**Kick-off: hand-launched flying-wing observation drone**

A national civil-protection service has tendered for a small electric flying wing to search for missing people and watch floods and fires. Its teams work on forest tracks, with no runway and often only one person free to launch. We plan for 100 aircraft a year.

What the service needs:

- **View.** A stabilised day and thermal camera head of 0.3 kg that looks all round, and from the horizon to straight down.
- **Flight.** One hour at 15 m/s, and controllable up to 30 m/s. One person throws it, at about 11 m/s.
- **Size.** No more than 3 kg at take-off and 1.8 m in span. Taken apart, it must lie in an equipment case 800 x 600 mm inside. Putting it together takes no tools.
- **Landing.** In a clearing with no run-out, onto turf, at no more than 4.5 m/s. The cameras mustn't take the blow, and the aircraft must be fit to fly again. It must still come down safely if the main supply fails in the air.
- **Weather.** Rain, and standing in full sun with its surface at 50 °C.
- **Radio.** The service issues its own encrypted radio: a body of 46 x 36 x 12 mm with a finned heat sink of 38 x 28 mm standing 9 mm out below, 14.8 V, 5 W. Its technicians must be able to change it without opening the shell.

We are a light-airframe workshop. We don't lay up carbon, so don't plan on laminated shells.

---

**1. What the throw, the dash and the drop ask for**

I aim at 2.4 kg. Plastic skins could bring that to an estimated 2.75 kg, so I size every load for 2.75 kg, or 27 N.

- Throw: the wing has 0.46 m². At 11 m/s it needs a lift coefficient of 2 x 27 / (1.225 x 11² x 0.46) = 0.79. That is high for a tailless wing, so it leaves the hand at full power.
- Dash: a hard pull at 30 m/s and a coefficient of 0.9 gives 0.5 x 1.225 x 30² x 0.46 x 0.9 = 228 N, or 8.5 g.
- Energy: 80 W for an hour. A 14.8 V, 7 Ah pack holds 104 Wh, and 80 % of that lasts 1.04 h.

**2. Cutting 1.55 m to fit an 800 mm case**

Two halves would put the cut through battery and cameras. I make a centre module 369 mm wide and two outer panels. A panel takes 602 x 533 mm with its catch and without its fin, and the module 610 x 369 mm.

A carbon tube of 13.9 / 12 mm, 691 mm long, joins the panels. Each panel carries 31 % of the lift, 245 mm outside the seam: 71 N x 0.245 m = 17 N m. Over the tube's 117 mm³ that is about 150 MPa; carbon tube with lengthwise fibres bears 500 or more.

This tube alone places the panel. An 8 mm tube behind it sets the incidence in a slot with 0.75 mm of fore-and-aft play each way, so the two don't fight. A snap catch holds each panel and a button in the belly frees it. The tip fins sit on pins and magnets.

**3. Propeller in front**

A pusher would keep the nose clear. But moving 150 g of motor and blades from the nose to the tail shifts the balance by 0.15 x 560 / 2.75 = 31 mm. My estimated margin between centre of mass and neutral point is only 51 mm. A pusher's blades also pass the thrower's hand.

So a 336 mm folding propeller sits on the nose, driven directly. At 0.44 N m and 7,600 rpm it takes 350 W from a 600 W motor. Its ideal static thrust is 30 N, more than the weight. The motor hangs on a 3 mm phenolic firewall, and four struts lead its pull to the longerons.

**4. Landing on its back**

A belly landing needs an approach over the trees and a run-out, and the camera ball hangs about 60 mm below the belly. A parachute needs neither. With its three risers leading out from the belly, the aircraft comes down inverted and the cameras stay on top.

A canopy that just meets 4.5 m/s leaves 0.5 x 2.75 x 4.5² = 28 J. I take 3.3 m² of drag area: √(2 x 27 / (1.225 x 3.3)) = 3.7 m/s and 19 J. Three firm foam pads under the upper skin take an estimated 14 J, and the turf takes the rest. The front pad pushes with 950 N on an aluminium box beam between the longerons: 950 x 96 / 8 = 11,400 N mm, about 105 MPa.

Four springs, 18 N together, push the pack against its lid. The latch arm holds about 10 N of that at 20 mm. With friction of 0.3 the servo needs 0.06 N m and is rated at 0.2. A supercapacitor keeps the latch servo alive. A watchdog opens the latch if the battery or the latch signal fails. While the controller has power, it brakes the propeller first.

**5. Stiff skins without laminate**

Without elevons and openings the skins cover about 0.83 m². Printed 0.9 mm thick they would weigh about 0.75 kg. Formed ASA of 0.55 mm weighs 0.49 kg, so I form them.

Such thin sheet buckles, so rigid foam stringers 25 mm apart tie the panels' upper and lower skins together. The 23 mm between them holds to about 3.6 x 2,300 x (0.55 / 23)² = 4.7 MPa. Bought carbon strips of 6 x 0.8 mm on a plywood web form the spar. Outside the joiner they see about 8 N m over 30 mm of depth, or 56 MPa.

**6. Elevons that trim and steer**

At full throw and 30 m/s an elevon needs 0.13 N m. Its servo gives 0.2 N m rated and 0.5 peak through equal 14 mm arms. I estimate that the launch takes 20 of the 25 degrees of throw, for trim and propeller torque together.

**7. A camera head on the balance point**

The pan axis stands at the centre of mass, so the head's 0.3 kg doesn't upset the trim. A slip ring allows endless pan; tilt runs from 15 degrees up to 100 down. Even with all 0.3 kg at 40 mm radius, reaching 120 degrees/s in 0.1 s takes 0.01 N m. The direct-drive motors are rated at 0.025. Each axis runs in two 6800 bearings.

Four silicone dampers of 2.5 N/mm let 0.26 kg bounce at 31 Hz. About a fifth of the propeller's 75 Hz in cruise gets through.

**8. Leads and bought units**

Motor, 60 A controller, servos, cameras, autopilot, canopy and connectors are bought. The pack feeds a power board with a fuse for each side rail. Heavy leads run only forward from there. One sealed plug in each root carries the wing's supply and signals. The compass sits 590 mm out in the right wing, far from the gimbal's magnets. The radio comes out with its own belly cover, its fins in the airstream.

**Making 100 a year**

- Six skins: formed ASA, trimmed. They part at the leading edge, where printed strips join them.
- Frames, lids, covers, elevons and fins: PA12 printed from powder. The elevons' front faces are open in nine ports to blow the powder out, then shut by a film.
- Ribs (except the printed tip ribs), webs and bulkheads: laser-cut 1.5 mm plywood that slots together. Their edges are square, so each outline stays inside the lower side of the sloping skin.
- Stringers, pads and gaskets: laser-cut foam.
- Hub and gimbal bearing seats: turned and milled aluminium.

**Assembly and service**

1. Bond frames, parachute tub and sleeves into the lower body skin; close the upper skin.
2. Build each panel on its lower skin and close it, both at 35 °C. Then fit elevon, servo and linkage, with the servo's cover bedded in peelable silicone.
3. Screw the motor in from the front. Bring battery tray, radio, switch and latch servo in through the belly; they come out the same way. The latch cover is bedded like the servo covers.
4. Put the slip ring into the gimbal's spindle first, lay and plug its leads, then shut the head. Hang the gimbal on its dampers.
5. Pack the canopy, strap in the battery, fit the propeller, slide on the panels, weigh and balance.

**Check against the brief**

The model that follows doesn't yet hold the changes this list calls for. All of them hold up its release.

- 100 a year: not shown yet. No piece that we make needs a steel mould, but the hours of forming, printing and bonding must be added up.
- Camera head of 0.3 kg, all round, horizon to straight down: the travel is met, the free view only in part. Straight ahead the cameras look through the turning propeller, and each fin hides a narrow strip of the horizon. No cheap change clears both, so I ask the service: may the crew turn the aircraft to look past them? How steady the picture stays is to be tested; there is no roll axis.
- One hour at 15 m/s: to be tested. 80 W of level cruise gives 1.04 h, which leaves almost nothing for the launch and climb, or for the drag of a lower camera head. The whole flight's energy must be summed at 2.75 kg, and the pack enlarged if it falls short.
- Controllable to 30 m/s: the servos are strong enough; handling to be tested. The propeller's pitch speed is 29 m/s at 7,600 rpm, so expect 30 only in a shallow dive.
- One-person throw at 11 m/s: to be tested. Little elevon throw is left. The trimmed wing's highest lift must be worked out against 0.79; below that, wing or elevons must grow.
- 3 kg: to be weighed. I aim at 2.4 kg, but the estimated 2.75 kg leaves only 0.25 kg for the changes in this list, whose weight is still to be added up.
- 1.8 m span: met, 1.55 m.
- Case of 800 x 600 mm: met; the longest piece is 691 mm, the widest 533 mm.
- No tools: met for putting together, not yet sure for taking apart. The catches' release has no stroke in hand, so the button needs more travel, and is to be tested.
- 4.5 m/s: met, 3.7 m/s at sea level with the canopy's rated drag area, and 4.2 with 3 kg at 2,000 m.
- No run-out: met, as it sinks under a canopy. But it drifts with the wind, so the drop tests must also give the lowest opening height and the clearing it needs.
- Cameras spared: only in part. They stay on top, but 0.26 kg at 3.7 m/s would squeeze the dampers by 19 mm, and the gimbal's base strikes after 7 mm at most. The base needs more room above it, dampers that give as far and a soft buffer, with a stroke worked out from the shock the cameras bear; the head may hang lower.
- Fit to fly again: to be tested. On hard ground about 5 J find no cushion, so the pads need more stroke unless dry turf proves to take them. A propeller that stops upright strikes first: even folded, its blade stands almost 40 mm beyond the back. It needs a device that parks it level.
- Safe descent without main supply: not yet met, and to be tested. I count on 160 N as the canopy opens. If it filled at once at 15 m/s it would pull 455 N. At 30 m/s that is 1,820 N, so the canopy is bought with a slider that slows the filling. It costs height and an estimated 5 g. Drop tests must set its size, and eyes, risers and bonds must bear 1.5 times the highest pull measured at that speed.
- Rain: not yet met, and to be tested. The hatch, radio and switch covers close on foam. The latch cover's ledge is only 1.2 mm wide, and the screws of the wings' servo covers stand in theirs, so no foam strip fits: these edges are bedded in peelable silicone, renewed whenever a cover comes off. The parachute lid has no seal, so the canopy can get damp, and the servo arms leave through open slots. The lid needs a soft seal, also round the two risers that leave through its edge, and each slot needs one that follows its arm. Latch and springs must then still open the lid, which has to be tested with a wet canopy. The camera head's 6800 bearings are open and must become sealed ones; the bare plywood in nose and gimbal well needs varnish.
- 50 °C: to be tested. Bonded at 20 °C, the wing skins see an estimated 4.3 MPa and buckle at about 4.7, or at 4.3 beside the spar, where 24 mm lie free. This is the price of plastic skins on a carbon spar. So the panels must be bonded at 35 °C: half the rise leaves half the stress, about 2.2 MPa. The body skins have no stringers and lie free over more than 100 mm outboard of the longerons; their buckling must be worked out, and stiffeners added where they need them.
- Issued radio: met; four screws free its cover.

design.py (build123d, millimetres) builds the pieces and their assembly, and ends with product, the parts list, where each made piece names the folder of its shop programs. Its other words: bodies: what moves as one, the first standing still; joins: how the copies of a body hold; joints: a tree, each at 0 in the pose drawn; stops: copies that meet at the end of a range; loops: pins that close a linkage; springs: their two ends; cables: drawn only; order: each copy with the way it comes from, and how far; show: about six seconds of the product at work; yearly: how many are made in a year; spec: the ratings, loads, sizes and flows of such a product; drives: what moves each axis; tools: tool points with their payload; balances: it walks, flies, swims or balances. Part 1 of 5:

FILE: design.py
"""Airframe pieces are drawn about the thrust line: x along the span (+x is the aircraft's left)
y aft from the firewall, z up."""
import math
from bisect import bisect
from functools import cache

from build123d import *


# ---- Mould line: the inside of the skins. Rows are (x, value); each ends in a straight run to the tip.
SEAM, SEAM_GAP, TIP, HALF_SPAN = 185, 1, 765, 775
LEADING = [(0, -20), (14, -15), (35, 0), (61, 25), (85, 53), (108, 79), (132, 102), (156, 122), (SEAM, 144), (TIP, 543)]
TRAILING = [(0, 566), (30, 562), (63, 552), (96, 539), (128, 527), (160, 519), (190, 516), (226, 518), (260, 525), (300, 536), (TIP, 677)]
HALF_DEPTH = [(0, 51), (22, 48.5), (48, 42.5), (80, 34.5), (115, 27), (150, 22), (SEAM, 19.5), (TIP, 6.5)]
CAMBER = [(0, -4), (70, -1.5), (130, 3), (SEAM, 4.5), (TIP, 1.5)]
NOSE_DROP = [(0, 0), (110, 0), (SEAM, -1), (TIP, -18.5)]  # anhedral and 3 degrees of washout
TAIL_DROP = [(0, 0), (110, 0), (SEAM, -0.7), (TIP, -11.5)]
REFLEX = [(0, 4.1), (60, 3.7), (110, 3.4), (SEAM, 3.6), (TIP, 2.3)]  # how far the mean line sags at two thirds of the chord
CAMBER_END = 0.82  # the share of the chord where the camber dies out
# The centre of mass lies at y = 272 and the neutral point at 323. The elevons trim 17 degrees up at 11 m/s and full power, 2 up at 15 m/s and 9 down at 30.
SKIN, NOSE_SKIN = 0.55, 0.45
GLUE = 0.15
BODY_EDGE, WING_EDGE = SEAM - SEAM_GAP / 2, SEAM + SEAM_GAP / 2
BODY_STATIONS = [0, 7, 14, 24, 35, 48, 61, 73, 85, 97, 108, 120, 132, 144, 156, 167, 177, BODY_EDGE]
WING_STATIONS = [WING_EDGE, 205, 226, 250, 275, 300, 330, 370, 420, 480, 540, 600, 660, 715, TIP]

# ---- Fins: a bend down from the tip, then a swept blade. Rows are (turn, drop below the bend, nose y, tail y, half thickness).
FIN_GAP, FIN_INSIDE, FIN_BEND = 0.3, 5.3, (7.3, 8.6)  # the bend reaches so far out and so far down
FIN_TURN = [(22.5, 0, 539, 678, 5.7), (45, 0, 535, 680, 4.4), (67.5, 0, 532, 682, 2.9), (90, 0, 530, 684, 1.9)]
FIN_BLADE = [(90, 3, 530, 687, 1.6), (90, 6, 533, 690, 1.4), (90, 10, 548, 695, 1.2), (90, 16, 574, 702, 1), (90, 26, 610, 714, 0.8), (90, 42, 660, 734, 0.7),
             (90, 58, 706, 754, 0.6), (90, 70, 740, 769, 0.5), (90, 76, 760, 776, 0.4)]
FIN_PINS, FIN_MAGNET, TIP_RIB = (560, 630), 602, 4
FIN_PIN, FIN_PIN_IN, FIN_PIN_OUT, FIN_SEAT, FIN_DRILL = 3, 5, 15, 3.02, (2.9, 6.5)  # bonded in holes that are drilled in a jig and reamed
FIN_BORE, FIN_SLOT = 3.1, 4.3  # the front pin slides in a reamed hole of the rib, the rear one in a slot that leaves the pitch 0.65 each way
MAGNET_D, MAGNET_T, MAGNET_SUNK = 8, 3, 0.05  # the magnets draw the fin's whole face onto the rib

# ---- Elevons
HINGE_AT, ELEVON_IN, ELEVON_OUT, ELEVON_GAPS, ELEVON_THROW = 0.78, 345, 714, (2.9, 1.7), 25
HINGE_GAP, WIPER_GAP, ELEVON_WALL, WIPER = 0.6, 1.9, 0.8, 29
STRIP_W, STRIP_T = 11, 0.5
ELEVON_PORTS, PORT_POST, PORT_SILL, ROOM_END, FILM_T = 9, 4, 1.9, 1.2, 0.2  # the front face is open from end to end to blow out the powder, then shut by a film
HORN_X, HORN_T, HORN_FOOT, HORN_TOP, ARM_LENGTH, ROD_SPAN, SERVO_RISE = 390, 2, (8, 22), 7, 14, 62, 4.5  # linkage under the wing
CLEVIS_LENGTH, CLEVIS_PIN, HORN_HOLE, ROD_DEPTH, ROD_THREAD = 16, 2, 2.02, 5, 10  # the horn is reamed to its pin
SPLINE = (25, 5.9, 5.4)  # the standard 25-tooth servo spline: teeth, tips, roots

# ---- Frames and joiners
PLY = 1.5
FIREWALL_T, NOSE_RING, FIREWALL_SCREWS = 3, 8, (21, 12)
NOSE_WALL, MID_WALL, AFT_WALL, LONGERON, LONGERON_NOSE = 57.75, 231, 313.5, 48, 17
SIDE_RIB = 115.5
# It lands on its back at 3.7 m/s, with 19 J. Above CRUSH_Z only three pads of firm foam (0.5 MPa) lie under the skin: they give 11, 12 and 7 mm
# and take 14 J at 950, 550 and 500 N
CRUSH_Z, CROWN_Y, CROWN_Z, CROWN_BEAM, WALL_PAD_T, PAD_NOTCH = 30, 155, 21, (20, 8, 0.8), 12, (11, 6)
LONGERON_WINDOWS = [(y, -6.5, 44, 47, 19) for y in (118, 187)]
NOSE_PAD, STRUT_D = (27, -0.5, 14, 22, 3), 3.6
MAIN_Y, MAIN_BORE, MAIN_END = 326, 14, 349
REAR_Y, REAR_BORE, REAR_END = 445, 8, 205
JOINER_Z, SLEEVE_WALL, JOINER_PLAY, STOPPER_T, JOINER_LEAD = -2, 0.5, 0.1, 3, (0.6, 2)
REAR_SLOT, REAR_WALL, REAR_FLANGE = 9.4, 1.4, (28, 12, 1.5)  # the main joiner alone places a wing; the rear one sets its incidence in a slot that leaves the pitch 0.75 each way
SPAR_AT, CAP_W, CAP_T, WEB_AHEAD = 0.33, 6, 0.8, 14.6
RIBS = [265, ELEVON_IN - PLY / 2, 452, 556, 636, ELEVON_OUT + PLY / 2]
STRINGERS = [(-78, 218, 340), (-53, 218, 500), (-28, 218, 326), (-28, 354, 712), (28, 218, 712), (53, 218, 655), (78, 238, 490), (103, 218, 340), (128, 218, 340), (153, 218, 340)]
STRINGER_T, STRINGER_FLANGE, STRINGER_BRIDGE, STRINGER_BAY, STRINGER_POST, RIB_POST = 2, 4, 6, 38, 8, 3
LEAD_WAY, COMPASS_WAY = 65.5, 40.5  # the leads run between two stringers, so far behind the spar
CATCH_Y, CATCH_W, CATCH_Z, CATCH_T, BARB, CRANK = 292, 16, -9, 2.4, 2, 4
BUTTON_X, BUTTON_D, BUTTON_HOLE, MEMBRANE_T, PLUG_Y, PLUG_D = 169, 7, 18, 0.5, 368, 11
RIB_MARGIN, GASKET_W, LEAD_HOLE, GROMMET_BORE = 4.5, 2.5, 11, 4  # a lead's hole passes its 6-way JST GH plug
SPAR_HOLES, HOSE_X = (208, 238, 324, 368, 398, 428, 482, 515, 536, 578, 596, 614, 658, 676, 694, 738), 515
NOSE_STRIP, STRIP_WALL, STRIP_BOND, STRIP_NOTCH, STRIP_JOINT = 4, 0.85, 0.08, 1.2, 523.5

# ---- Propeller, along -y from the firewall
PROP_RADIUS, PIVOT_R, PIVOT_Y, ROOT_W, ROOT_R, RAKE, FOLD = 168, 26, 13.5, 8, 4, 4, 62
BLADE_ROWS = [(33, 10, 60, 0, 5), (42, 17, 44, 0, 3.6), (54, 26, 35, 1, 3), (68, 28, 28, 1, 2.6), (90, 26, 22, 0, 2.2), (115, 22, 18, -1, 1.8),
              (138, 17, 15, -2.5, 1.4), (154, 12, 13, -4.5, 1), (164, 5.5, 12, -7, 0.7), (PROP_RADIUS, 2, 12, -8, 0.5)]  # radius, chord, pitch angle, lead, thickness
SPINNER_D, SPINNER_BASE, SPINNER_TIP, SPINNER_WALL = 40, 4.3, 44, 1
SPINNER_ARC = ((16.4, 24), 4.2)  # a point on the flank, and the radius at the tip
SPINNER_FLOOR, SPINNER_SEAT = 33, 40
YOKE_BACK, YOKE_T, YOKE_W, YOKE_END, YOKE_SLOT, YOKE_BORE, PIN_HOLE = 9, 10.5, 14, 31, 8.2, 8.1, 3.1
PLATE_BACK, HUB_D = 2.8, 16
COLLET_BACK, COLLET_END, COLLET_D, CONE_D, COLLET_THREAD, SLIT_W, SLIT_DEPTH = 2, 29, 8, 10.4, 18, 0.6, 10
MOTOR_D, MOTOR_LENGTH, SHAFT_D, SHAFT_OUT, MOTOR_PCD = 35, 40, 5, 14, 25  # four M3 on a 25 mm cross
SHAFT_CHAMFER, COLLET_DRILL = 0.4, 4.8  # the shaft seats at the end of the collet's reamed bore, which keeps the backplate off the motor's screws
INLETS = [(side * 26, 0, 9.5, 16, 4.5) for side in (1, -1)]  # beside the spinner
VENT_D, VENT_PCD, BACKPLATE_HOLE, BACKPLATE_PCD = 6.5, 23, 7, 26  # over the vents in the motor's face
GUARD_GAP, GUARD_WALL, GUARD_VENT, PHASE_D, PHASE_X, CLIP_Y = 1.2, 0.8, 2.4, 3.4, -23, 24  # a cage round the bell, with vents narrower than any power lead
ESC, ESC_SCREWS, HEAT_PLATE, HEAT_T, HEAT_FIN = (56, 10, 28), 33, (86, 28), 1, 14
MOTOR_SOCKET, THROTTLE_HOLE = (31.5, -19), (-12, 25)  # x and z in the bulkhead

# ---- Air probe, in the right leading edge
PROBE_X, PROBE_D, PROBE_OUT, PROBE_SOCKET = 534, 3.5, 44, 9
PROBE_SHANK, PROBE_NOSE, PROBE_BACK, PROBE_BARB, HOSE_D, STATIC_AT = 5.2, 9, -15, 6, 2.5, 30  # the probe pulls out forward with both its hoses
PROBE_BORE, PROBE_GRIP, PROBE_BOSS, PROBE_SPOT = 5.3, 5.5, -5, (1.6, 1.5)  # a screw from below holds it, with its tip in a spot of the shank
SENSOR_X = 392
COMPASS, COMPASS_X = (14, 14, 4), 590  # far from the gimbal's magnets, the servos and the motor's leads

# ---- Belly openings, as (x, y, width, length, corner radius)
HATCH = (0, 149, 82, 154, 12)
CHUTE = (0, 388, 125, 101, 10)
RADIO_BAY = (-102, 272, 72, 60, 7)
LATCH_BAY, LATCH_PORT = (7.5, 324, 62, 14.5, 3.2), (7.5, 324, 46, 12.1, 1.5)
SERVO_BAY = (-12.5, -54.5, 52, 52, 6)  # from the horn, along and across the hinge line
LID_GAP, LID_T, LEDGE, FLANGE, PRINT_WALL, SEAL_T = 0.4, 1, 4, 4, 0.9, 1.5
LID_SEAL, LID_SQUEEZE, RADIO_PORT = 2.5, 0.8, (*RADIO_BAY[:4], 22)  # the radio's seal runs inside its four screws
SWITCH_AT, SWITCH_D = (93.5, 400), 9
SWITCH_BAY, SWITCH_PORT = (*SWITCH_AT, 30, 40, 5), (*SWITCH_AT, 30, 30, 14.9)
COAMINGS, RIMS = {SERVO_BAY: 4.5, SWITCH_BAY: 4.5, RADIO_BAY: 6, HATCH: 13, CHUTE: 2.5}, {HATCH: 12, RADIO_PORT: 5}
HATCH_SWING, CHUTE_SWING, KNUCKLE_R, KNUCKLE_W, LUG_W, HINGE_PIN = 196.4, 185, 2.6, 19, 6, 2
DRAINS = [(side * 28, 41, 14, 24, 6) for side in (1, -1)]  # the cooling air leaves here too

# ---- Equipment
BATTERY, BATTERY_Y, TRAY_Z, TRAY_T, TRAY_W = (48, 140, 44), HATCH[1], 8, 1.2, 72
TRAY_FLANGE, TRAY_LIPS = 9, ((88.5, 6), (116, 10), (193, 36))  # lips: y and length
BATTERY_PLAY, CUSHION_T, CUSHION_SQUEEZE, CUSHION_Z, CUSHION_LEAD = 2, 20, 1.5, (-30, 4), (5, 10)  # packs vary by 2: the lips stand that far off each side, and soft cushions hold the ends
RAILS, RAIL, TRAY_SCREWS, STRAP_Y, STRAP_W = (81.5, 216.5), (4, 13), 30, 160, 16
POWER_BOARD, POWER_Y, POWER_HOLES, POWER_Z = (72, 60, 1.6), 116, (32.5, 26.5), 13
PAD_X = 30  # the heavy leads go down from here, beside the battery
POWER_PADS = {"battery plus": (PAD_X, 10.5), "battery minus": (PAD_X, 19.5), "motor plus": (PAD_X, -10.5), "motor minus": (PAD_X, -19.5)}
POWER_PLUGS = {"autopilot": (-14, 15), "gimbal": (5.5, 22.5), "right wing": (-31.5, 15), "radio": (-31.5, 0.5), "latch": (-31.5, -11), "left wing": (18, 25.5),
               "switch": (18, -26), "throttle": (-4, -26)}  # no two have the same number of ways
PILOT, PILOT_Y, PILOT_TRAY, PAD = (40, 36, 14), 191, (48, 44, 1.5), (10, 5)
RADIO, RADIO_EARS, ANTENNA, ANTENNA_X = (46, 36, 12), 26.5, (64, 0.8, 12), 138
RADIO_SINK, RADIO_LIFT, RADIO_FINS, RADIO_GASKET = (0, 0, 38, 28, 2), 2.5, (10, 1.2, 6), 3  # fins: number, thickness, height in the airstream
KNOB_Y, CAM_Z, CAM_REACH, CAM_T, KNOB_RING = 213, 12.5, 9.3, 3, 1.2
KNOB_TURN, KNOB_STOP_R, KNOB_STOP_D, DETENT = 90, 7.5, 4, 0.3
SERVO, SERVO_SHAFT, SERVO_LUGS, SERVO_LUG_Z = (30, 10, 30), 7.5, (-10.5, 25.5), -8
LATCH_Y, LATCH_SERVO_Z, LATCH_Z, LATCH_REACH, LATCH_T, LATCH_PLUG, LATCH_SEAL = LATCH_BAY[1], -41.5, -50, 21, 4, 2.5, 1
TUB_TOP, TUB_LEDGE, PACK_TOP, EJECTOR_T, EJECT = (26, 15), 2, 5.5, 0.9, 35
SKIRT, LUG_Z, LUG, CHANNEL = 5, 12.5, (5.5, 5, 2.5), (6, 10)  # the ejector's four lugs run in channels outside the pack's way
LID_SPINE, LID_RIB, LID_RIB_PITCH = (2, 10), (1.2, 8), 30
SPRING_D, SPRING_WIRE, SPRING_SEAT, SPRING_FREE, SPRING_COILS, SPRING_AT = 27, 0.9, 15.6, 52, 3, (36, 23)  # together 18 N shut and 3.4 N at the stops
ANCHOR_T, ANCHOR_W, REAR_EYE, EYE_X, EYE_SLOT, EYE_DROP = 2, 9, 433, 146, (7, 12), 5.5  # three eyes round the centre of mass, 160 N in all
RISER_D, RISER_Y = 2.5, 348

# ---- Gimbal, about the middle of its ball
GIMBAL_Y, GIMBAL_Z, WELL_D = 272, -80, 78  # so low that the cups and their leads pan under the belly
BALL_R, BALL_WALL, CHEEK, SPLIT, FRONT, CAMERA_BACK, POST_Z = 35, 1.5, 24, -15.5, -27, 10, 18
THERMAL_X, DAY_X, THERMAL_WINDOW, DAY_WINDOW = -10, 9, 18, 16
BEARING_ID, BEARING_OD, BEARING_W, SHOULDER_D = 10, 19, 5, 12.4  # 6800 bearings on both axes
SEAT_D, SLIDE_D = BEARING_OD - 0.01, BEARING_OD + 0.02  # M7, and G7 for the upper pan bearing, which a wave washer presses
WAVE = (18.8, 15.5, 0.5)  # on landing it goes flat, and the cap's lip stops the spindle short of the encoder board
STATOR_D, STATOR_W, ROTOR_D, ROTOR_W, CUP_D, SENSOR_D, SENSOR_GAP = 25, 6, 15, 8, 29, 26.5, 7
TILT_BEARING, CUP_END, CUP_SEAT, CUP_HOLE, FORK_IN, FORK_OUT, FORK_W, CROWN = 26, 43, 27, 40.3, 25, 32, 34, 42
FORK_WINDOWS = [(i * 22, k * 8.5, 11, 9, 3) for i in (1, -1) for k in (1, -1)]
TRUNNION_FLANGE, TRUNNION_T, TRUNNION_PEG, TRUNNION_BORE, LIP_D = 19, 1.2, 7.3, 7, 16
PAN_BEARING, SPINDLE_FLANGE, SPINDLE_PCD, SPINDLE_BORE, PAN_FLANGE, PAN_PCD = 48, 34, 26, 7, 43, 36
CUP_PORT, CAP_HOLE, SLEEVING = 3, 2.7, 0.25  # each cup's port is open to its mouth, so that plugged leads are laid in
PLUG_SLOT = (8, 2.4)  # the slip ring's plugs (JST SUR, 6.2 x 1.4 at most) pass spindle, trunnion and this slot in both boards
PAN_PORT = (0, -15, 5, 9, 2.1)  # a slot under the cap leads the pan motor's wires from the stator's top into the base
NUT_T, NUT_PITCH, RING_BORE, RING_T = 2.2, 0.75, 8.8, 4
SENSOR_R, ENCODER_BORE, ENCODER_PLUG, ENCODER_TURNS = 9.8, 5, (-7.6, -2), (-45, 125)  # 44 to 93 mT in the sensor's plane; each plug's mouth faces its lead
BASE_D, BASE_TOP, DRIVER_Z, DRIVER_D, DRIVER_PCD, DECK_GAP = 58, 90, 79, 54, 46, 8
DAMPER, DAMPER_H, DAMPER_WAIST, DAMPER_AT = 8, 13, 4.2, (29, 25)  # 0.26 kg on four of 2.5 N/mm bounces at 31 Hz: a fifth of the propeller's 75 Hz in cruise gets through
DRIVER_HOLES, DRIVER_PLUG = ((-9, 0, 3.6, 8.5, 1), (0, -27, 5, 5, 1)), (9, -17.5)  # a slot and a notch that pass the JST SH plugs
RING_PLUGS = ((-6.5, 7.5), (1.5, 8), (10.5, 8))  # tilt motor, tilt encoder and cameras
PAN_PLUGS = ((-15, 0), (-6.5, -20.5))  # encoder and motor
DECK_HOLE, DECK_PORT, GPS, GPS_AT = DRIVER_PLUG, (-1, -1, 42, 54, 6), (30, 30, 8), (-4, 8)
TILT_RANGE = (-15, 100)

FLY = BALL_R - GIMBAL_Z  # thrust line above the floor


# ======================================================================== the aircraft's form
def faired(rows):
    """A smooth curve through the rows: level on the centre line, straight between the last two."""
    xs, ys = zip(*rows[:-1])
    run = (rows[-1][1] - ys[-1]) / (rows[-1][0] - xs[-1])
    slopes = [0.0] * (len(xs) - 1) + [run]
    for _ in range(50):
        for i in range(1, len(xs) - 1):
            a, b = xs[i] - xs[i - 1], xs[i + 1] - xs[i]
            slopes[i] = (3 * (b * (ys[i] - ys[i - 1]) / a + a * (ys[i + 1] - ys[i]) / b) - b * slopes[i - 1] - a * slopes[i + 1]) / (2 * (a + b))

    def value(x):
        x = abs(x)
        if x >= xs[-1]:
            return ys[-1] + run * (x - xs[-1])
        i = bisect(xs, x) - 1
        h = xs[i + 1] - xs[i]
        t = (x - xs[i]) / h
        return (1 - t) ** 2 * ((1 + 2 * t) * ys[i] + t * h * slopes[i]) + t * t * ((3 - 2 * t) * ys[i + 1] + (t - 1) * h * slopes[i + 1])
    return value


leading, trailing, half_depth, camber, reflex, nose_drop, tail_drop = map(faired, (LEADING, TRAILING, HALF_DEPTH, CAMBER, REFLEX, NOSE_DROP, TAIL_DROP))
SHARES = [(k / 16) ** 2 for k in range(17)]


def fullness(s):
    return 2.6 * math.sqrt(s) * (1 - s)


def mould(x, s, side):
    """The mould line at the share s of the chord: side 1 above, -1 below, 0 the mean line."""
    length = trailing(x) - leading(x)
    mean = nose_drop(x) + (tail_drop(x) - nose_drop(x)) * s + s * (1 - s) * (camber(x) * 9.2 * (CAMBER_END - s) - reflex(x) * 6.75 * s)
    return Vector(x, leading(x) + length * s, mean + side * (GLUE / 2 + half_depth(x) * fullness(s)))


def height(x, y, side):
    return mould(x, min(max((y - leading(x)) / (trailing(x) - leading(x)), 0), 1), side).Z


def outside(x, s, side):
    """The skin's outer face over that point of the mould line, at the same x."""
    point = mould(x, s, side)
    if s == 1:
        return point + Vector(0, 0, side * SKIN)
    along = mould(x, s + 1e-6, side) - point
    normal = (mould(x + 0.01, s, side) - mould(x - 0.01, s, side)).cross(along).normalized() * side
    wall = NOSE_SKIN + (SKIN - NOSE_SKIN) * min(max(50 * (s - 0.016), 0), 1)
    out = point + Vector(0, normal.Y, normal.Z) * (wall / (1 - normal.X ** 2))
    return Vector(x, out.Y, point.Z + side * SKIN) if s == 0 else out


def curve(points):
    return Edge.make_spline([Vector(p) for p in points], parameters=list(range(len(points))))


def closed(*runs):
    """A wire of smooth runs and single corners, joined by straight lines."""
    edges = []
    for run, following in zip(runs, runs[1:] + runs[:1]):
        edges += [curve(run)] if len(run) > 1 else []
        edges.append(Edge.make_line(run[-1], following[0]))
    return Wire(edges)


def skin_section(x, side):
    inner, outer = [mould(x, s, side) for s in SHARES], [outside(x, s, side) for s in SHARES]
    return closed(outer, inner[::-1], [Vector(x, outer[0].Y, inner[0].Z)])


def both_sides(stations):
    return [-x for x in stations[:0:-1]] + stations


def hinge_point(x):
    return mould(x, HINGE_AT, -1) - Vector(0, 0, SKIN)


HINGE_WAY = (hinge_point(ELEVON_OUT) - hinge_point(ELEVON_IN)).normalized()
HINGE_AFT = Vector(0, 0, 1).cross(HINGE_WAY).normalized()
HINGE_UP = HINGE_WAY.cross(HINGE_AFT)
LINK = Plane(hinge_point(HORN_X), x_dir=HINGE_WAY, z_dir=HINGE_UP)  # x along the hinge, y aft, z up
SERVO_PLAN = Plane((LINK.origin.X, LINK.origin.Y, 0), x_dir=(HINGE_WAY.X, HINGE_WAY.Y, 0), z_dir=(0, 0, 1))


def across(point):
    x, y, z = point
    return Vector(-x, y, z)


def flipped(plane):
    """The right wing's place for a piece that is symmetric about its own XY plane."""
    return Plane(across(plane.origin), x_dir=across(plane.x_dir), z_dir=-across(plane.z_dir))


def opposite(plane):
    """The same for a piece that is symmetric about its own XZ plane."""
    return Plane(across(plane.origin), x_dir=across(plane.x_dir), z_dir=across(plane.z_dir))


def opening(size, grow=0.0, plan=Plane.XY):
    x, y, width, length, radius = size
    with BuildSketch(plan) as sketch:
        with Locations((x, y)):
            RectangleRounded(width + 2 * grow, length + 2 * grow, max(radius + grow, 0.5))
    return sketch.sketch.face()


def disc(x, y, d, plan=Plane.XY):
    return Face(Wire.make_circle(d / 2, Plane(plan.from_local_coords((x, y, 0)), x_dir=plan.x_dir, z_dir=plan.z_dir)))


def polygon(points, plane=Plane.XY):
    return Face(Wire.make_polygon([plane.from_local_coords((*p, 0)) for p in points]))


def prism(face, low=-90, high=90):
    return Solid.extrude(Pos(0, 0, low) * face, (0, 0, high - low))


def belly(face, low, high):
    """What lies between two heights above the lower mould line, a little beyond the face's extent."""
    box = face.bounding_box()
    xs = [box.min.X - 1 + (box.size.X + 2) * i / 12 for i in range(13)]
    ys = [box.min.Y - 1 + (box.size.Y + 2) * k / 12 for k in range(13)]
    patch = Face.make_surface_from_array_of_points([[(x, y, height(x, y, -1) + low) for y in ys] for x in xs], tol=0.005)
    return Solid.extrude(patch, (0, 0, high - low))


def layer(face, low, high):
    """The face's outline, laid on the belly between two heights."""
    return (prism(face) & belly(face, low, high)).solid()


def on_belly(x, y, lift=0.0, side=-1):
    """A plane that touches the lower mould line (the upper one, with side 1); its z points into the aircraft."""
    slope = Vector(height(x - 1, y, side) - height(x + 1, y, side), height(x, y - 1, side) - height(x, y + 1, side), 2).normalized() * -side
    return Plane(Vector(x, y, height(x, y, side)) + slope * lift, x_dir=Vector(0, 1, 0).cross(slope), z_dir=slope)


def lid_axis(size, way):
    """The hinge of a belly lid; way is 1 where the lid lies aft of it, -1 where it lies ahead."""
    y = size[1] - way * (size[3] / 2 + KNUCKLE_R + 1.4)
    return Vector(0, y, height(0, y, -1) - KNUCKLE_R - 2)


def lid_notch(size, way, grow=0.0):
    return opening((0, lid_axis(size, way).Y + way * 3, KNUCKLE_W + 2 * LUG_W + 5, 18, 3.2), grow)


FRONT_EYE = MID_WALL - PLY / 2 - EYE_SLOT[0] / 2 + 0.1


def eye_slot(x):
    return opening((x, FRONT_EYE, *EYE_SLOT[::-1], EYE_SLOT[0] / 2 - 0.1))


def gimbal_well(y=0.0, grow=0.0):
    return disc(0, y, WELL_D + 2 * grow).fuse(*(disc(i * DAMPER_AT[0], y + k * DAMPER_AT[1], DAMPER + 6 + 2 * grow) for i in (1, -1) for k in (1, -1))).face()


def belly_openings():
    return [(opening(HATCH) + lid_notch(HATCH, 1)).face(), (opening(CHUTE) + lid_notch(CHUTE, -1)).face(), opening(RADIO_BAY), gimbal_well(GIMBAL_Y),
            opening(LATCH_BAY), opening(SWITCH_BAY), *(disc(side * BUTTON_X, CATCH_Y, BUTTON_HOLE) for side in (1, -1)), *map(opening, DRAINS),
            *(eye_slot(side * EYE_X) for side in (1, -1))]


def elevon_cutout(side):
    ahead = (WIPER_GAP if side > 0 else HINGE_GAP) / HINGE_AFT.Y
    a, b = hinge_point(ELEVON_IN), hinge_point(ELEVON_OUT)
    cutout = polygon([(a.X, a.Y - ahead), (b.X, b.Y - ahead), (b.X, b.Y + 50), (a.X, a.Y + 80)])
    return cutout.fillet_2d(1.6, cutout.vertices())


def probe_notch(grow=0.0):
    return opening((PROBE_X, leading(PROBE_X) - 3, PROBE_SOCKET + 1, 22, PROBE_SOCKET / 2), grow)


# ======================================================================== skins
def make_upper_body_skin(side=1):
    with BuildPart() as skin:
        add(Solid.make_loft([skin_section(x, side) for x in both_sides(BODY_STATIONS)]))
        with Locations((0, -50, 0)):
            Box(200, 100, 200, mode=Mode.SUBTRACT)  # the nose ends at the firewall
    return skin.part


def make_lower_body_skin():
    with BuildPart() as skin:
        add(make_upper_body_skin(-1))
        add([prism(hole) for hole in belly_openings()], mode=Mode.SUBTRACT)
    return skin.part


@cache
def make_left_upper_skin(side=1):
    with BuildPart() as skin:
        add(Solid.make_loft([skin_section(x, side) for x in WING_STATIONS]))
        add(prism(elevon_cutout(side)), mode=Mode.SUBTRACT)
    return skin.part


@cache
def make_left_lower_skin():
    with BuildPart() as skin:
        add(make_left_upper_skin(-1))
        add(prism(opening(SERVO_BAY, plan=SERVO_PLAN)), mode=Mode.SUBTRACT)
    return skin.part


def right_hand(left, notch=None):
    with BuildPart() as piece:
        add(left)
        if notch:
            add(prism(notch), mode=Mode.SUBTRACT)
        mirror(about=Plane.YZ, mode=Mode.REPLACE)
    return piece.part


def make_right_upper_skin():
    return right_hand(make_left_upper_skin(), probe_notch())


def make_right_lower_skin():
    return right_hand(make_left_lower_skin(), probe_notch())


# ======================================================================== fins and elevons
TIP_Z = (nose_drop(TIP) + tail_drop(TIP)) / 2


def fin_section(turn, drop, nose, tail, half):
    out = Vector(math.sin(math.radians(turn)), 0, math.cos(math.radians(turn)))
    middle = Vector(TIP + FIN_GAP + out.X * FIN_BEND[0], 0, TIP_Z - drop - (1 - out.Z) * FIN_BEND[1])

    def point(s, side):
        mean = (mould(TIP, s, 0).Z - TIP_Z) * (1 - turn / 90)
        return middle + Vector(0, nose + (tail - nose) * s, 0) + out * (mean + side * ((half if side > 0 else min(half, FIN_INSIDE)) * fullness(s) + 0.45 * min(1, 4 * math.sqrt(s))))
    return closed([point(s, 1) for s in SHARES[:0:-2]] + [point(s, -1) for s in SHARES[::2]])


def tip_place(y):
    """A place on the fin's joint face; z points outboard."""
    return Plane((TIP + FIN_GAP, y, height(TIP, y, 0)), x_dir=(0, 1, 0), z_dir=(1, 0, 0))


@cache
def make_left_fin():
    (drill, tip), floor = FIN_DRILL, FIN_PIN_IN + 0.05
    seat = [(0, -1), (FIN_SEAT / 2, -1), (FIN_SEAT / 2, floor), (drill / 2, floor), (drill / 2, tip - 0.3 * drill), (0, tip)]
    with BuildPart() as fin:
        add(Solid.make_loft([fin_section(*row) for row in [(0, 0, leading(TIP) - SKIN, trailing(TIP), half_depth(TIP) + 0.1), *FIN_TURN]]))
        add(Solid.make_loft([fin_section(*row) for row in [FIN_TURN[-1], *FIN_BLADE]]))
        add([tip_place(y) * revolved(seat) for y in FIN_PINS], mode=Mode.SUBTRACT)
        with Locations(tip_place(FIN_MAGNET).location):
            Cylinder(MAGNET_D / 2 + 0.1, 2 * (MAGNET_T + MAGNET_SUNK), mode=Mode.SUBTRACT)
    return fin.part


def make_right_fin():
    return right_hand(make_left_fin())


def wiper_radius(x):
    hinge = hinge_point(x)
    return height(x, hinge.Y, 1) - hinge.Z - 0.55


def elevon_section(x, wall=0.0):
    """Hinged at its lower edge; the round wiper slides under the upper skin. With wall: the room inside."""
    hinge, tail, radius = hinge_point(x), mould(x, 1, 0), wiper_radius(x)
    at = lambda aft, up: hinge + Vector(0, aft / HINGE_AFT.Y, up)
    arc = lambda angle, r: at(-r * math.sin(math.radians(angle)), r * math.cos(math.radians(angle)))
    if wall:
        share = (2 * wall + ROOM_END - 2 * SKIN) / (radius - 2 * SKIN)
        floor = tail - Vector(0, 0, SKIN)
        end = floor + (hinge - floor) * share + Vector(0, 0, wall)
        return Wire.make_polygon([at(HINGE_GAP + wall - 0.2, wall + 0.15), end, end + Vector(0, 0, ROOM_END), at(0, radius - wall), arc(WIPER - 6, radius - wall - 0.15)])
    corners = [arc(WIPER, radius), at(HINGE_GAP, 0.05), tail - Vector(0, 0, SKIN), tail + Vector(0, 0, SKIN), arc(0, radius)]
    return Wire([*(Edge.make_line(a, b) for a, b in zip(corners, corners[1:])), curve([arc(WIPER * k / 3, radius) for k in range(4)])])


ELEVON_ENDS = (ELEVON_IN + ELEVON_GAPS[0], ELEVON_OUT - ELEVON_GAPS[1])


def elevon_front(x, sill):
    """Two points on the elevon's front face, a sill's width in from the hinge and from the wiper."""
    lean, radius = math.radians(WIPER), wiper_radius(x)
    low, high = (hinge_point(x) + Vector(0, aft / HINGE_AFT.Y, up) for aft, up in ((HINGE_GAP, 0.05), (-radius * math.sin(lean), radius * math.cos(lean))))
    step = (high - low).normalized() * sill
    return low + step, high - step


def elevon_port(x):
    (low, high), ahead, behind = elevon_front(x, PORT_SILL), Vector(0, -0.5, 0), Vector(0, 2.5, 0)
    return Wire.make_polygon([low + ahead, low + behind, high + behind, high + ahead])


@cache
def make_left_elevon():
    first, last = ELEVON_ENDS
    pitch = (last - first - PORT_POST) / ELEVON_PORTS
    foot = LINK.location * Pos(0, sum(HORN_FOOT) / 2, 0)
    with BuildPart() as room:
        add(Solid.make_loft([elevon_section(x, ELEVON_WALL) for x in (first + 1, last - 1)], ruled=True))
        with Locations(foot):  # a post that takes the horn
            Box(HORN_T + 2.2, HORN_FOOT[1] - HORN_FOOT[0] + 2.2, 50, mode=Mode.SUBTRACT)
    with BuildPart() as elevon:
        add(Solid.make_loft([elevon_section(first), elevon_section(last)], ruled=True))
        add(room.part, mode=Mode.SUBTRACT)
        with Locations(foot):
            Box(HORN_T + 0.2, HORN_FOOT[1] - HORN_FOOT[0] + 0.2, 2 * (HORN_TOP + 0.05), mode=Mode.SUBTRACT)
        for k in range(ELEVON_PORTS):
            add(Solid.make_loft([elevon_port(first + k * pitch + PORT_POST), elevon_port(first + (k + 1) * pitch)], ruled=True), mode=Mode.SUBTRACT)
        for x, up in ((first, 8), (last, 4)):  # it breathes and drains at both ends
            with Locations(Location(hinge_point(x) + Vector(0, 5.5, up), (0, 90, 0))):
                Cylinder(4 / 2, 3, mode=Mode.SUBTRACT)
    return elevon.part


def make_right_elevon():
    return right_hand(make_left_elevon())


FILM_CORNERS = [*elevon_front(ELEVON_ENDS[0] + 0.5, 0.4), *elevon_front(ELEVON_ENDS[1] - 0.5, 0.4)[::-1]]
FILM_PLACE = Plane(FILM_CORNERS[0], x_dir=HINGE_WAY, z_dir=HINGE_WAY.cross(FILM_CORNERS[1] + FILM_CORNERS[2] - FILM_CORNERS[0] - FILM_CORNERS[3]))


def make_elevon_film():
    """Bonded over the ports: it shuts the elevon's box again."""
    return plate(polygon([tuple(FILM_PLACE.to_local_coords(corner))[:2] for corner in FILM_CORNERS]), thickness=FILM_T)


# ======================================================================== propeller: z points forward from the firewall
def revolved(points):
    return Solid.revolve(polygon(points, Plane.XZ), 360, Axis.Z)


def blade_section(radius, chord, pitch, lead, thickness):
    ahead = Vector(0, math.cos(math.radians(pitch)), math.sin(math.radians(pitch)))
    lift = Vector(1, 0, 0).cross(ahead)
    point = lambda s, side: (Vector(radius - PIVOT_R, 0, (BLADE_ROWS[0][0] - radius) * math.tan(math.radians(RAKE))) + ahead * (lead + chord * (0.5 - s))
                             + lift * (side * (thickness / 2 * fullness(s) + 0.12 * math.sqrt(s)) + 0.14 * chord * s * (1 - s)))
    return closed([point(s, 1) for s in SHARES[:0:-2]] + [point(s, -1) for s in SHARES[::2]])


def make_blade():
    """Folding blade, about its pin: standard 8 mm root on a 3 mm pin."""
    with BuildPart() as blade:
        with BuildSketch(Plane.XZ):
            Circle(ROOT_R)
            Rectangle(9, 2 * ROOT_R, align=(Align.MIN, Align.CENTER))
        extrude(amount=ROOT_W / 2, both=True)
        add(Solid.make_loft([blade_section(*row) for row in BLADE_ROWS]))
        Cylinder(PIN_HOLE / 2, 20, rotation=(90, 0, 0), mode=Mode.SUBTRACT)
    return blade.part


SPINNER_ROOM = [(SPINNER_D / 2 - SPINNER_WALL, SPINNER_BASE), (SPINNER_D / 2 - SPINNER_WALL, SPINNER_BASE + 2), (17.7, 15), (15.2, 24), (10.6, SPINNER_FLOOR)]
SPINNER_SLOT = (YOKE_W + 1, YOKE_BACK + YOKE_T + 0.5)


def make_spinner():
    flank, tip = SPINNER_ARC
    with BuildPart() as spinner:
        with BuildSketch(Plane.XZ):
            with BuildLine():
                ThreePointArc((SPINNER_D / 2, SPINNER_BASE), flank, (tip, SPINNER_TIP))
                Polyline((tip, SPINNER_TIP), (3, SPINNER_TIP), (3, SPINNER_SEAT), (1.7, SPINNER_SEAT), (1.7, SPINNER_FLOOR), *SPINNER_ROOM[::-1], (SPINNER_D / 2, SPINNER_BASE))
            make_face()
        revolve(axis=Axis.Z)
        Box(60, SPINNER_SLOT[0], 2 * SPINNER_SLOT[1], mode=Mode.SUBTRACT)
    return spinner.part


YOKE_FRONT = YOKE_BACK + YOKE_T
YOKE_FLOOR = PIVOT_Y + ROOT_R + 0.02  # the blade's shank bears on it when open
YOKE_INNER = PIVOT_R - ROOT_R - 3
CONE_TOP = YOKE_BACK - 1


def make_yoke():
    with BuildPart() as yoke:
        with BuildSketch(Plane.XY.offset(YOKE_BACK)):
            RectangleRounded(2 * YOKE_END, YOKE_W, 1.5)
            Circle(YOKE_BORE / 2, mode=Mode.SUBTRACT)
        extrude(amount=YOKE_T)
        with BuildSketch(Plane.XY.offset(YOKE_BACK)):
            with Locations((YOKE_INNER + 10, 0), (-YOKE_INNER - 10, 0)):
                RectangleRounded(20, YOKE_SLOT, 2.5)
        extrude(amount=YOKE_FLOOR - YOKE_BACK, mode=Mode.SUBTRACT)
        with Locations((PIVOT_R, 0, PIVOT_Y), (-PIVOT_R, 0, PIVOT_Y)):
            Cylinder(PIN_HOLE / 2, 2 * YOKE_W, rotation=(90, 0, 0), mode=Mode.SUBTRACT)
    return yoke.part


def cone(z):
    return (CONE_D + (COLLET_D - CONE_D) * (z - COLLET_BACK) / (CONE_TOP - COLLET_BACK)) / 2


def turned(outer, inner):
    """A turned piece: its outside and its bore as (radius, z), both rising."""
    with BuildPart() as piece:
        with BuildSketch(Plane.XZ):
            Polygon(*outer, *inner[::-1], align=None)
        revolve(axis=Axis.Z)
    return piece.part


SPIGOT_R = SPINNER_D / 2 - SPINNER_WALL - 0.03
BACKPLATE = ([(SPINNER_D / 2, PLATE_BACK), (SPINNER_D / 2, SPINNER_BASE), (SPIGOT_R, SPINNER_BASE), (SPIGOT_R, SPINNER_BASE + 1.2), (SPIGOT_R - 0.4, SPINNER_BASE + 1.6),
              (HUB_D / 2, SPINNER_BASE + 1.6), (HUB_D / 2, YOKE_BACK)],
             [(cone(PLATE_BACK), PLATE_BACK), (4.1, CONE_TOP - 0.5), (4.1, YOKE_BACK)])
COLLET_SHANK, COLLET_SEAT = COLLET_D / 2, SHAFT_OUT - SHAFT_CHAMFER
COLLET = ([(CONE_D / 2, COLLET_BACK), (COLLET_SHANK, CONE_TOP), (COLLET_SHANK, COLLET_END - 0.8), (COLLET_SHANK - 0.8, COLLET_END)],
          [(SHAFT_D / 2, COLLET_BACK), (SHAFT_D / 2, COLLET_SEAT), (COLLET_DRILL / 2, COLLET_SEAT + (SHAFT_D - COLLET_DRILL) / 2), (COLLET_DRILL / 2, SHAFT_OUT + 0.2),
           (1.25, SHAFT_OUT + 0.9), (1.25, COLLET_END - 10), (1.5, COLLET_END - 10), (1.5, COLLET_END)])


def on_circle(d, count, first=0):
    return [(d / 2 * math.cos(a), d / 2 * math.sin(a)) for a in (math.radians(first + 360 * k / count) for k in range(count))]


BACKPLATE_HOLES = on_circle(BACKPLATE_PCD, 6)


def make_backplate():
    with BuildPart() as backplate:
        add(turned(*BACKPLATE))
        with Locations(*BACKPLATE_HOLES):
            Cylinder(BACKPLATE_HOLE / 2, 2 * YOKE_BACK, mode=Mode.SUBTRACT)
    return backplate.part


def make_collet():
    with BuildPart() as collet:
        add(turned(*COLLET))
        Box(SLIT_W, 2 * CONE_D, 2 * (COLLET_BACK + SLIT_DEPTH), mode=Mode.SUBTRACT)
    return collet.part


MOTOR_FACE = -FIREWALL_T
MOTOR_SCREWS, MOTOR_VENTS = on_circle(MOTOR_PCD, 4, 45), on_circle(VENT_PCD, 4)


def make_motor_stator():
    with BuildPart() as stator:
        add(turned([(14.5, MOTOR_FACE - MOTOR_LENGTH + 4), (14.5, MOTOR_FACE - 8), (MOTOR_D / 2, MOTOR_FACE - 8), (MOTOR_D / 2, MOTOR_FACE - 1.5), (MOTOR_D / 2 - 1.5, MOTOR_FACE)],
                   [(SHAFT_D / 2 + 0.03, MOTOR_FACE - MOTOR_LENGTH + 4), (SHAFT_D / 2 + 0.03, MOTOR_FACE)]))
        with Locations(*((x, y, MOTOR_FACE) for x, y in MOTOR_SCREWS)):
            Cylinder(3 / 2, 2 * 6.5, mode=Mode.SUBTRACT)
        with Locations(*MOTOR_VENTS):  # the way through the windings
            Cylinder(VENT_D / 2 - 0.75, 3 * MOTOR_LENGTH, mode=Mode.SUBTRACT)
    return stator.part


def make_motor_rotor():
    back = MOTOR_FACE - MOTOR_LENGTH
    with BuildPart() as rotor:
        add(revolved([(0, back), (MOTOR_D / 2 - 3, back), (MOTOR_D / 2, back + 3), (MOTOR_D / 2, MOTOR_FACE - 8.5), (14.9, MOTOR_FACE - 8.5), (14.9, back + 3), (4, back + 3),
                      (4, back + 3.95), (SHAFT_D / 2, back + 3.95), (SHAFT_D / 2, COLLET_SEAT), (SHAFT_D / 2 - SHAFT_CHAMFER, SHAFT_OUT), (0, SHAFT_OUT)]))
        with Locations((0, 0, back)), PolarLocations(9.5, 6):
            Cylinder(3, 7, mode=Mode.SUBTRACT)
    return rotor.part


def make_motor_guard():
    """Its collar sits on the motor's fixed can and its back lies 1 mm from the controller, so no lead can reach the bell. A clip holds the three phases."""
    collar, inner, back = MOTOR_D / 2 + 0.1, MOTOR_D / 2 + GUARD_GAP, MOTOR_FACE - MOTOR_LENGTH - GUARD_GAP
    outer, leads = inner + GUARD_WALL, 3 * PHASE_D + 0.4
    with BuildPart() as guard:
        add(turned([(outer - 0.6, back - GUARD_WALL), (outer, back - 0.2), (outer, MOTOR_FACE)],
                   [(13, back - GUARD_WALL), (13, back), (inner, back), (inner, MOTOR_FACE - 7.5), (collar, MOTOR_FACE - 6.5), (collar, MOTOR_FACE - 0.5), (collar + 0.5, MOTOR_FACE)]))
        with Locations((0, 0, back + 8)), PolarLocations(outer, 20, 9):  # the cooling air leaves here
            Box(4, GUARD_VENT, 14, mode=Mode.SUBTRACT)
        with Locations((-outer, 0, MOTOR_FACE)):  # the leads leave the can here
            Box(8, leads + 0.6, 2 * 6.2, mode=Mode.SUBTRACT)
        with BuildSketch(Plane.XY.offset(-CLIP_Y)):
            with Locations((PHASE_X + 1, 0)):
                Rectangle(PHASE_D + 4.6, leads + 2.4)
            with Locations((PHASE_X, 0)):
                RectangleRounded(PHASE_D + 0.2, leads, 1.2, mode=Mode.SUBTRACT)
                Rectangle(2 * PHASE_D, PHASE_D - 0.6, align=(Align.MAX, Align.CENTER), mode=Mode.SUBTRACT)
            Circle(inner + 0.2, mode=Mode.SUBTRACT)
        extrude(amount=2.5, both=True)
    return guard.part


# ======================================================================== flat frames: drawn in XY, y up, centred on their thickness
def rib_plane(x):
    return Plane((x, 0, 0), x_dir=(0, 1, 0), z_dir=(1, 0, 0))


def wall_plane(y):
    return Plane((0, y, 0), x_dir=(1, 0, 0), z_dir=(0, -1, 0))


def swept_plane(a, b):
    """Upright through two points; its x starts on the centre line."""
    way = Vector(b.X - a.X, b.Y - a.Y, 0).normalized()
    return Plane(Vector(a.X, a.Y, 0) - way * (a.X / way.X), x_dir=way, z_dir=(way.Y, -way.X, 0))


def station(plane, x):
    """How far along a swept plane it crosses that x."""
    return x / plane.x_dir.X


def crossing(plane, x):
    return plane.from_local_coords((station(plane, x), 0, 0)).Y


def limit(plane, u, side, thickness=PLY):
    """The highest or lowest that a square-cut plate can reach there, with room for the glue."""
    return side * (min(side * height(p.X, p.Y, side) for p in (plane.from_local_coords((u, 0, w * thickness / 2)) for w in (1, -1))) - GLUE)


def outline(plane, first, last, thickness=PLY, inset=0.0):
    steps = [first + (last - first) * (1 - math.cos(math.pi * k / 24)) / 2 for k in range(25)]
    return Face(closed(*([(u, limit(plane, u, side, thickness) - side * inset, 0) for u in steps[::side]] for side in (-1, 1)[::-1])))


def window(plane, first, last, margin=RIB_MARGIN):
    corners = [(u, limit(plane, u, side) - side * margin) for u, side in ((first, -1), (last, -1), (last, 1), (first, 1))]
    face = polygon(corners)
    return face.fillet_2d(min(5, 0.35 * (last - first), 0.4 * (corners[2][1] - corners[1][1]), 0.4 * (corners[3][1] - corners[0][1])), face.vertices())


def slot(u, width, low, high):
    return polygon([(u - width / 2, low), (u + width / 2, low), (u + width / 2, high), (u - width / 2, high)])


def plate(face, cuts=(), thickness=PLY):
    with BuildPart() as piece:
        extrude(face, amount=thickness / 2, both=True)
        for cut in cuts:
            extrude(cut, amount=thickness, both=True, mode=Mode.SUBTRACT)
    return piece.part


def chord(x, s):
    return mould(x, s, 0).Y


def rib_outline(x, last=None, thickness=PLY, first=None):
    return outline(rib_plane(x), first or leading(x) + 2, last or chord(x, 1 - 0.65 / half_depth(x)), thickness)


def rib_nose(x):
    return leading(x) + NOSE_STRIP - STRIP_NOTCH


def sleeve_hole(y, bore):
    return disc(y, JOINER_Z, bore + 2 * SLEEVE_WALL + 0.15)


SPAR = swept_plane(mould(ELEVON_IN, SPAR_AT, 0), mould(TIP, SPAR_AT, 0))
HINGE_WEB = swept_plane(*(hinge_point(x) - HINGE_AFT * WEB_AHEAD for x in (ELEVON_IN, ELEVON_OUT)))
SPAR_ENDS = (station(SPAR, WING_EDGE + PLY + 0.45), station(SPAR, TIP - TIP_RIB - 0.45))
CAP_LENGTH = round(SPAR_ENDS[1] - SPAR_ENDS[0]) - 5


@cache
def cap_line(side):
    """Height of a spar cap's outer face, as (on the centre line, rise)."""
    first, last = SPAR_ENDS
    reach = lambda u: limit(SPAR, u, side, CAP_W) + side * 0.05
    rise = (reach(last) - reach(first)) / (last - first)
    return side * min(side * (reach(u) - rise * u) for u in (first + (last - first) * k / 20 for k in range(21))), rise


def under_cap(u, side):
    start, rise = cap_line(side)
    return start + rise * u - side * (CAP_T + 0.05)


def cap_plane(side):
    (start, rise), u = cap_line(side), sum(SPAR_ENDS) / 2
    way = (SPAR.x_dir + Vector(0, 0, rise)).normalized()
    return Plane(SPAR.from_local_coords((u, start + rise * u - side * CAP_T / 2, 0)), x_dir=way, z_dir=SPAR.z_dir.cross(way))


def skew(width, plane=SPAR, wall=PLY):
    """The slot that a swept strip of that width needs in a rib."""
    return (width + wall * plane.x_dir.Y) / plane.x_dir.X + 0.2


def behind_spar(distance):
    return Plane(SPAR.origin + Vector(0, distance / SPAR.x_dir.X, 0), x_dir=SPAR.x_dir, z_dir=SPAR.z_dir)


def in_wing(x, distance):
    """Midway between the skins, that far behind the spar."""
    y = crossing(behind_spar(distance), x)
    return Vector(x, y, height(x, y, 0))


def sleeve_slot(plane, thickness=PLY):
    """Where the main sleeve passes through a swept web."""
    sleeve = MAIN_BORE + 2 * SLEEVE_WALL + 0.2
    return ((MAIN_Y - plane.origin.Y) / plane.x_dir.Y, JOINER_Z, (sleeve + thickness * plane.x_dir.X) / plane.x_dir.Y, sleeve, sleeve / 2 - 0.5)


def gaps(first, last, taken):
    """The stretches from first to last that the taken ones, each (middle, length), leave free."""
    free = []
    for middle, length in sorted(taken):
        free.append((first, min(middle - length / 2, last)))
        first = max(first, middle + length / 2)
    return [(a, b) for a, b in [*free, (first, last)] if b - a > 7]


def has_room(plane, ends, margin):
    return all(limit(plane, u, 1) - limit(plane, u, -1) > 2 * margin + 2.5 for u in ends)

def make_stringer(k):
    """Half-lapped with the ribs. Over the servo's bay only a bridge under the upper skin is left."""
    distance, *ends = STRINGERS[k]
    plane = behind_spar(distance)
    first, last = (station(plane, x) for x in ends)
    ribs = [x for x in RIBS if ends[0] < x < ends[1]]
    cuts = [slot(station(plane, x), skew(PLY, wall=STRINGER_T), in_wing(x, distance).Z, 40) for x in ribs]
    taken = [(station(plane, x), PLY) for x in ribs]
    through = sleeve_slot(plane, STRINGER_T)
    if first < through[0] < min(last, station(plane, MAIN_END)):
        cuts.append(opening(through))
        taken.append((through[0], through[2]))
    for edge in opening(SERVO_BAY, FLANGE + 2, SERVO_PLAN).intersect(Edge.make_line(plane.from_local_coords((first, 0, 0)), plane.from_local_coords((last, 0, 0)))) or []:
        a, b = sorted(plane.to_local_coords(corner.center()).X for corner in edge.vertices())
        cuts.append(polygon([(a, -60), (b, -60), (b, limit(plane, b, 1) - STRINGER_BRIDGE), (a, limit(plane, a, 1) - STRINGER_BRIDGE)]))
        taken.append(((a + b) / 2, b - a))
    for a, b in gaps(first, last, taken):
        count = round((b - a) / STRINGER_BAY)
        bays = [(a + (b - a) * i / count + STRINGER_POST / 2, a + (b - a) * (i + 1) / count - STRINGER_POST / 2) for i in range(count)]
        cuts += [window(plane, *bay, STRINGER_FLANGE) for bay in bays if has_room(plane, bay, STRINGER_FLANGE)]
    return plate(outline(plane, first, last, STRINGER_T), cuts, STRINGER_T)


def make_spar_web():
    first, last = SPAR_ENDS
    middle = lambda u: (under_cap(u, 1) + under_cap(u, -1)) / 2
    cuts = [slot(u, skew(PLY), middle(u), 40) for u in (station(SPAR, x) for x in RIBS)]
    cuts += [disc(u, middle(u), round(0.58 * (under_cap(u, 1) - under_cap(u, -1)))) for u in (station(SPAR, x) for x in SPAR_HOLES)]
    cuts += [opening(sleeve_slot(SPAR))]
    return plate(polygon([(first, under_cap(first, -1)), (last, under_cap(last, -1)), (last, under_cap(last, 1)), (first, under_cap(first, 1))]), cuts)


def make_spar_cap():
    with BuildPart() as cap:
        Box(CAP_LENGTH, CAP_W, CAP_T)
    return cap.part


def make_hinge_web():
    return plate(outline(HINGE_WEB, station(HINGE_WEB, ELEVON_IN + 0.35), station(HINGE_WEB, ELEVON_OUT - 0.35)))


RIB_WINDOWS = [[(0.06, 0.27), (0.44, 0.86)], [(0.05, 0.18), (0.39, 0.8)], *[[(0.08, 0.27), (0.37, 0.67)]] * 2, [(0.1, 0.27), (0.39, 0.6)], [(0.12, 0.26), (0.4, 0.6)]]


def make_wing_rib(k):
    x = RIBS[k]
    y, u = crossing(SPAR, x), station(SPAR, x)
    short = crossing(HINGE_WEB, x) - skew(PLY, HINGE_WEB) / 2 + 0.05 if ELEVON_IN < x < ELEVON_OUT else None
    cuts = [slot(y, skew(PLY), -40, (under_cap(u, 1) + under_cap(u, -1)) / 2 + 0.05)]
    cuts += [slot(y, skew(CAP_W), under_cap(u, side) - side * 0.15, side * 60) for side in (1, -1)]
    laps, margin = [in_wing(x, distance) for distance, first, last in STRINGERS if first < x < last], min(RIB_MARGIN, 0.4 * half_depth(x))
    cuts += [slot(lap.Y, skew(STRINGER_T), -40, lap.Z + 0.05) for lap in laps]
    posts = [(lap.Y, skew(STRINGER_T) + 2 * RIB_POST) for lap in laps]
    cuts += [window(rib_plane(x), *bay, margin) for a, b in RIB_WINDOWS[k] for bay in gaps(chord(x, a), chord(x, b), posts) if has_room(rib_plane(x), bay, margin)]
    cuts += [sleeve_hole(MAIN_Y, MAIN_BORE)] if x < MAIN_END else []
    return plate(rib_outline(x, short, first=rib_nose(x)), cuts)


def catch_slot(sill=CATCH_Z - BARB - 0.4, grow=0.0):
    return slot(CATCH_Y, CATCH_W + 0.5 + 2 * grow, sill - grow, CATCH_Z + CATCH_T + BARB + 1 + grow)


def seam_rib(x, catch, rear):
    return plate(rib_outline(x), [sleeve_hole(MAIN_Y, MAIN_BORE), rear, disc(PLUG_Y, 0, PLUG_D + 0.1), catch])


def oblong(length, width):
    with BuildSketch() as sketch:
        SlotOverall(length, width)
    return sketch.sketch.face()


def rear_slot(grow=0.0):
    return oblong(REAR_SLOT + 2 * grow, REAR_BORE + 2 * grow)


def make_body_rib():
    return seam_rib(BODY_EDGE - PLY / 2, catch_slot(CATCH_Z - 0.1), sleeve_hole(REAR_Y, REAR_BORE))


def make_root_rib():
    return seam_rib(WING_EDGE + PLY / 2, catch_slot(), Pos(REAR_Y, JOINER_Z) * rear_slot(0.7))


def make_root_gasket():
    """Round the catch's slot, the only open hole in the seam. Drawn unsqueezed: the seam presses it to 1, with about 12 N."""
    rim = catch_slot(grow=GASKET_W + 0.3)
    return plate(rim.fillet_2d(GASKET_W, rim.vertices()), [catch_slot(grow=0.3)], SEAL_T)


def nose_section(y, inset=0.0):
    half = max(x / 10 for x in range(600) if leading(x / 10) < y - 0.5 - 1.4 * inset)
    return outline(wall_plane(y), -half, half, 0, inset)


def nose_loft(stations, inset=0.0):
    return Solid.make_loft([wall_plane(y) * nose_section(y, inset).outer_wire() for y in stations])


NOSE_SCREWS = [(i * FIREWALL_SCREWS[0], k * FIREWALL_SCREWS[1]) for i in (1, -1) for k in (1, -1)]
PILOT_HOLE, CLEAR_HOLE, MOTOR_HOLE = 1.7, 2.4, 3.3  # for 2.2 tapping screws, and for M3


def strut(a, b):
    way = Vector(b) - Vector(a)
    return Solid.make_cylinder(STRUT_D / 2, way.length, Plane(a, z_dir=way))


def make_nose_ring():
    """Bonded into the nose, and by four struts to the longerons. The firewall is screwed to it, and comes out forward with the motor."""
    stations, half = [FIREWALL_T + NOSE_RING * k / 2 for k in range(3)], LONGERON - PLY / 2 - 0.05
    with BuildPart() as ring:
        with BuildSketch(wall_plane(FIREWALL_T)):
            for x, z in NOSE_SCREWS:
                SlotCenterPoint((1.2 * x, 1.6 * z), (x, z), 5.6)
        extrude(amount=-NOSE_RING)
        add(nose_loft(stations) - nose_loft([stations[0] - 0.5, stations[1], stations[2] + 0.5], 1.8))
        add(nose_loft(stations), mode=Mode.INTERSECT)
        for x, z in NOSE_SCREWS:
            add(strut((1.1 * x, FIREWALL_T + NOSE_RING - 2.5, 1.28 * z), (math.copysign(half + 1, x), NOSE_PAD[0], NOSE_PAD[1] + z / 2)))
        for side in (1, -1):
            extrude(opening(NOSE_PAD, plan=rib_plane(side * (half - 0.6))), amount=0.6, both=True)
        Box(2 * half, 100, 100, mode=Mode.INTERSECT)
        with Locations(wall_plane(FIREWALL_T).location), Locations(*NOSE_SCREWS):
            Cylinder(PILOT_HOLE / 2, 2 * NOSE_RING + 2, mode=Mode.SUBTRACT)
    return ring.part


def make_firewall():
    holes = [disc(0, 0, 9), *(disc(x, z, MOTOR_HOLE) for x, z in MOTOR_SCREWS), *(disc(x, z, CLEAR_HOLE) for x, z in NOSE_SCREWS), *(disc(x, z, VENT_D) for x, z in MOTOR_VENTS)]
    return plate(nose_section(0, 0.2), [*holes, *map(opening, INLETS)], FIREWALL_T)


def half_laps(width=PLY + 0.15):
    return [slot(side * LONGERON, width, -80, 0.05) for side in (1, -1)]


def crush_zone(first=-SEAM, last=SEAM):
    return slot((first + last) / 2, last - first, CRUSH_Z, 80)


XT60 = (8.2, 16)  # body of an XT60 plug


def make_nose_bulkhead():
    plane, end = wall_plane(NOSE_WALL), 83.5
    socket = slot(MOTOR_SOCKET[0], XT60[1] + 0.2, *(MOTOR_SOCKET[1] + side * (XT60[0] / 2 + 0.1) for side in (-1, 1)))
    return plate(outline(plane, -end, end), [*half_laps(), socket, disc(*THROTTLE_HOLE, LEAD_HOLE), *(disc(side * ESC_SCREWS, 0, 3.2) for side in (1, -1))])


def make_crown_frame():
    """A box beam under the highest point of the back. It lies in notches of both longerons, and 950 N from its pad bend it to 105 MPa."""
    width, depth, wall = CROWN_BEAM
    with BuildPart() as beam:
        with BuildSketch(Plane.YZ):
            RectangleRounded(width, depth, 2 * wall)
            RectangleRounded(width - 2 * wall, depth - 2 * wall, wall, mode=Mode.SUBTRACT)
        extrude(amount=LONGERON + 2, both=True)
    return beam.part


DECK_Z = GIMBAL_Z + BASE_TOP + DECK_GAP
DECK_TOP, DECK_HALF = DECK_Z + 2 * PLY, LONGERON - PLY / 2 - 0.05
DECK_LEAD_X, DECK_LEAD_Z = 12, DECK_TOP + PAD_NOTCH[1] / 2


def landing_pad(y, floor, thickness, cuts=()):
    """From a frame up to the skin, between the longerons."""
    return plate(outline(wall_plane(y), -DECK_HALF, DECK_HALF, thickness / 2), [slot(0, 3 * DECK_HALF, -80, floor), *cuts], thickness)


def make_crown_pad():
    return landing_pad(CROWN_Y, CROWN_Z + CROWN_BEAM[1], CROWN_BEAM[0])


def make_mid_pad():
    """The leads of gimbal and satellite receiver pass through its notches."""
    width, high = PAD_NOTCH
    return landing_pad(MID_WALL, DECK_TOP, WALL_PAD_T, [opening((side * DECK_LEAD_X, DECK_TOP, width, 2 * high, 3)) for side in (1, -1)])
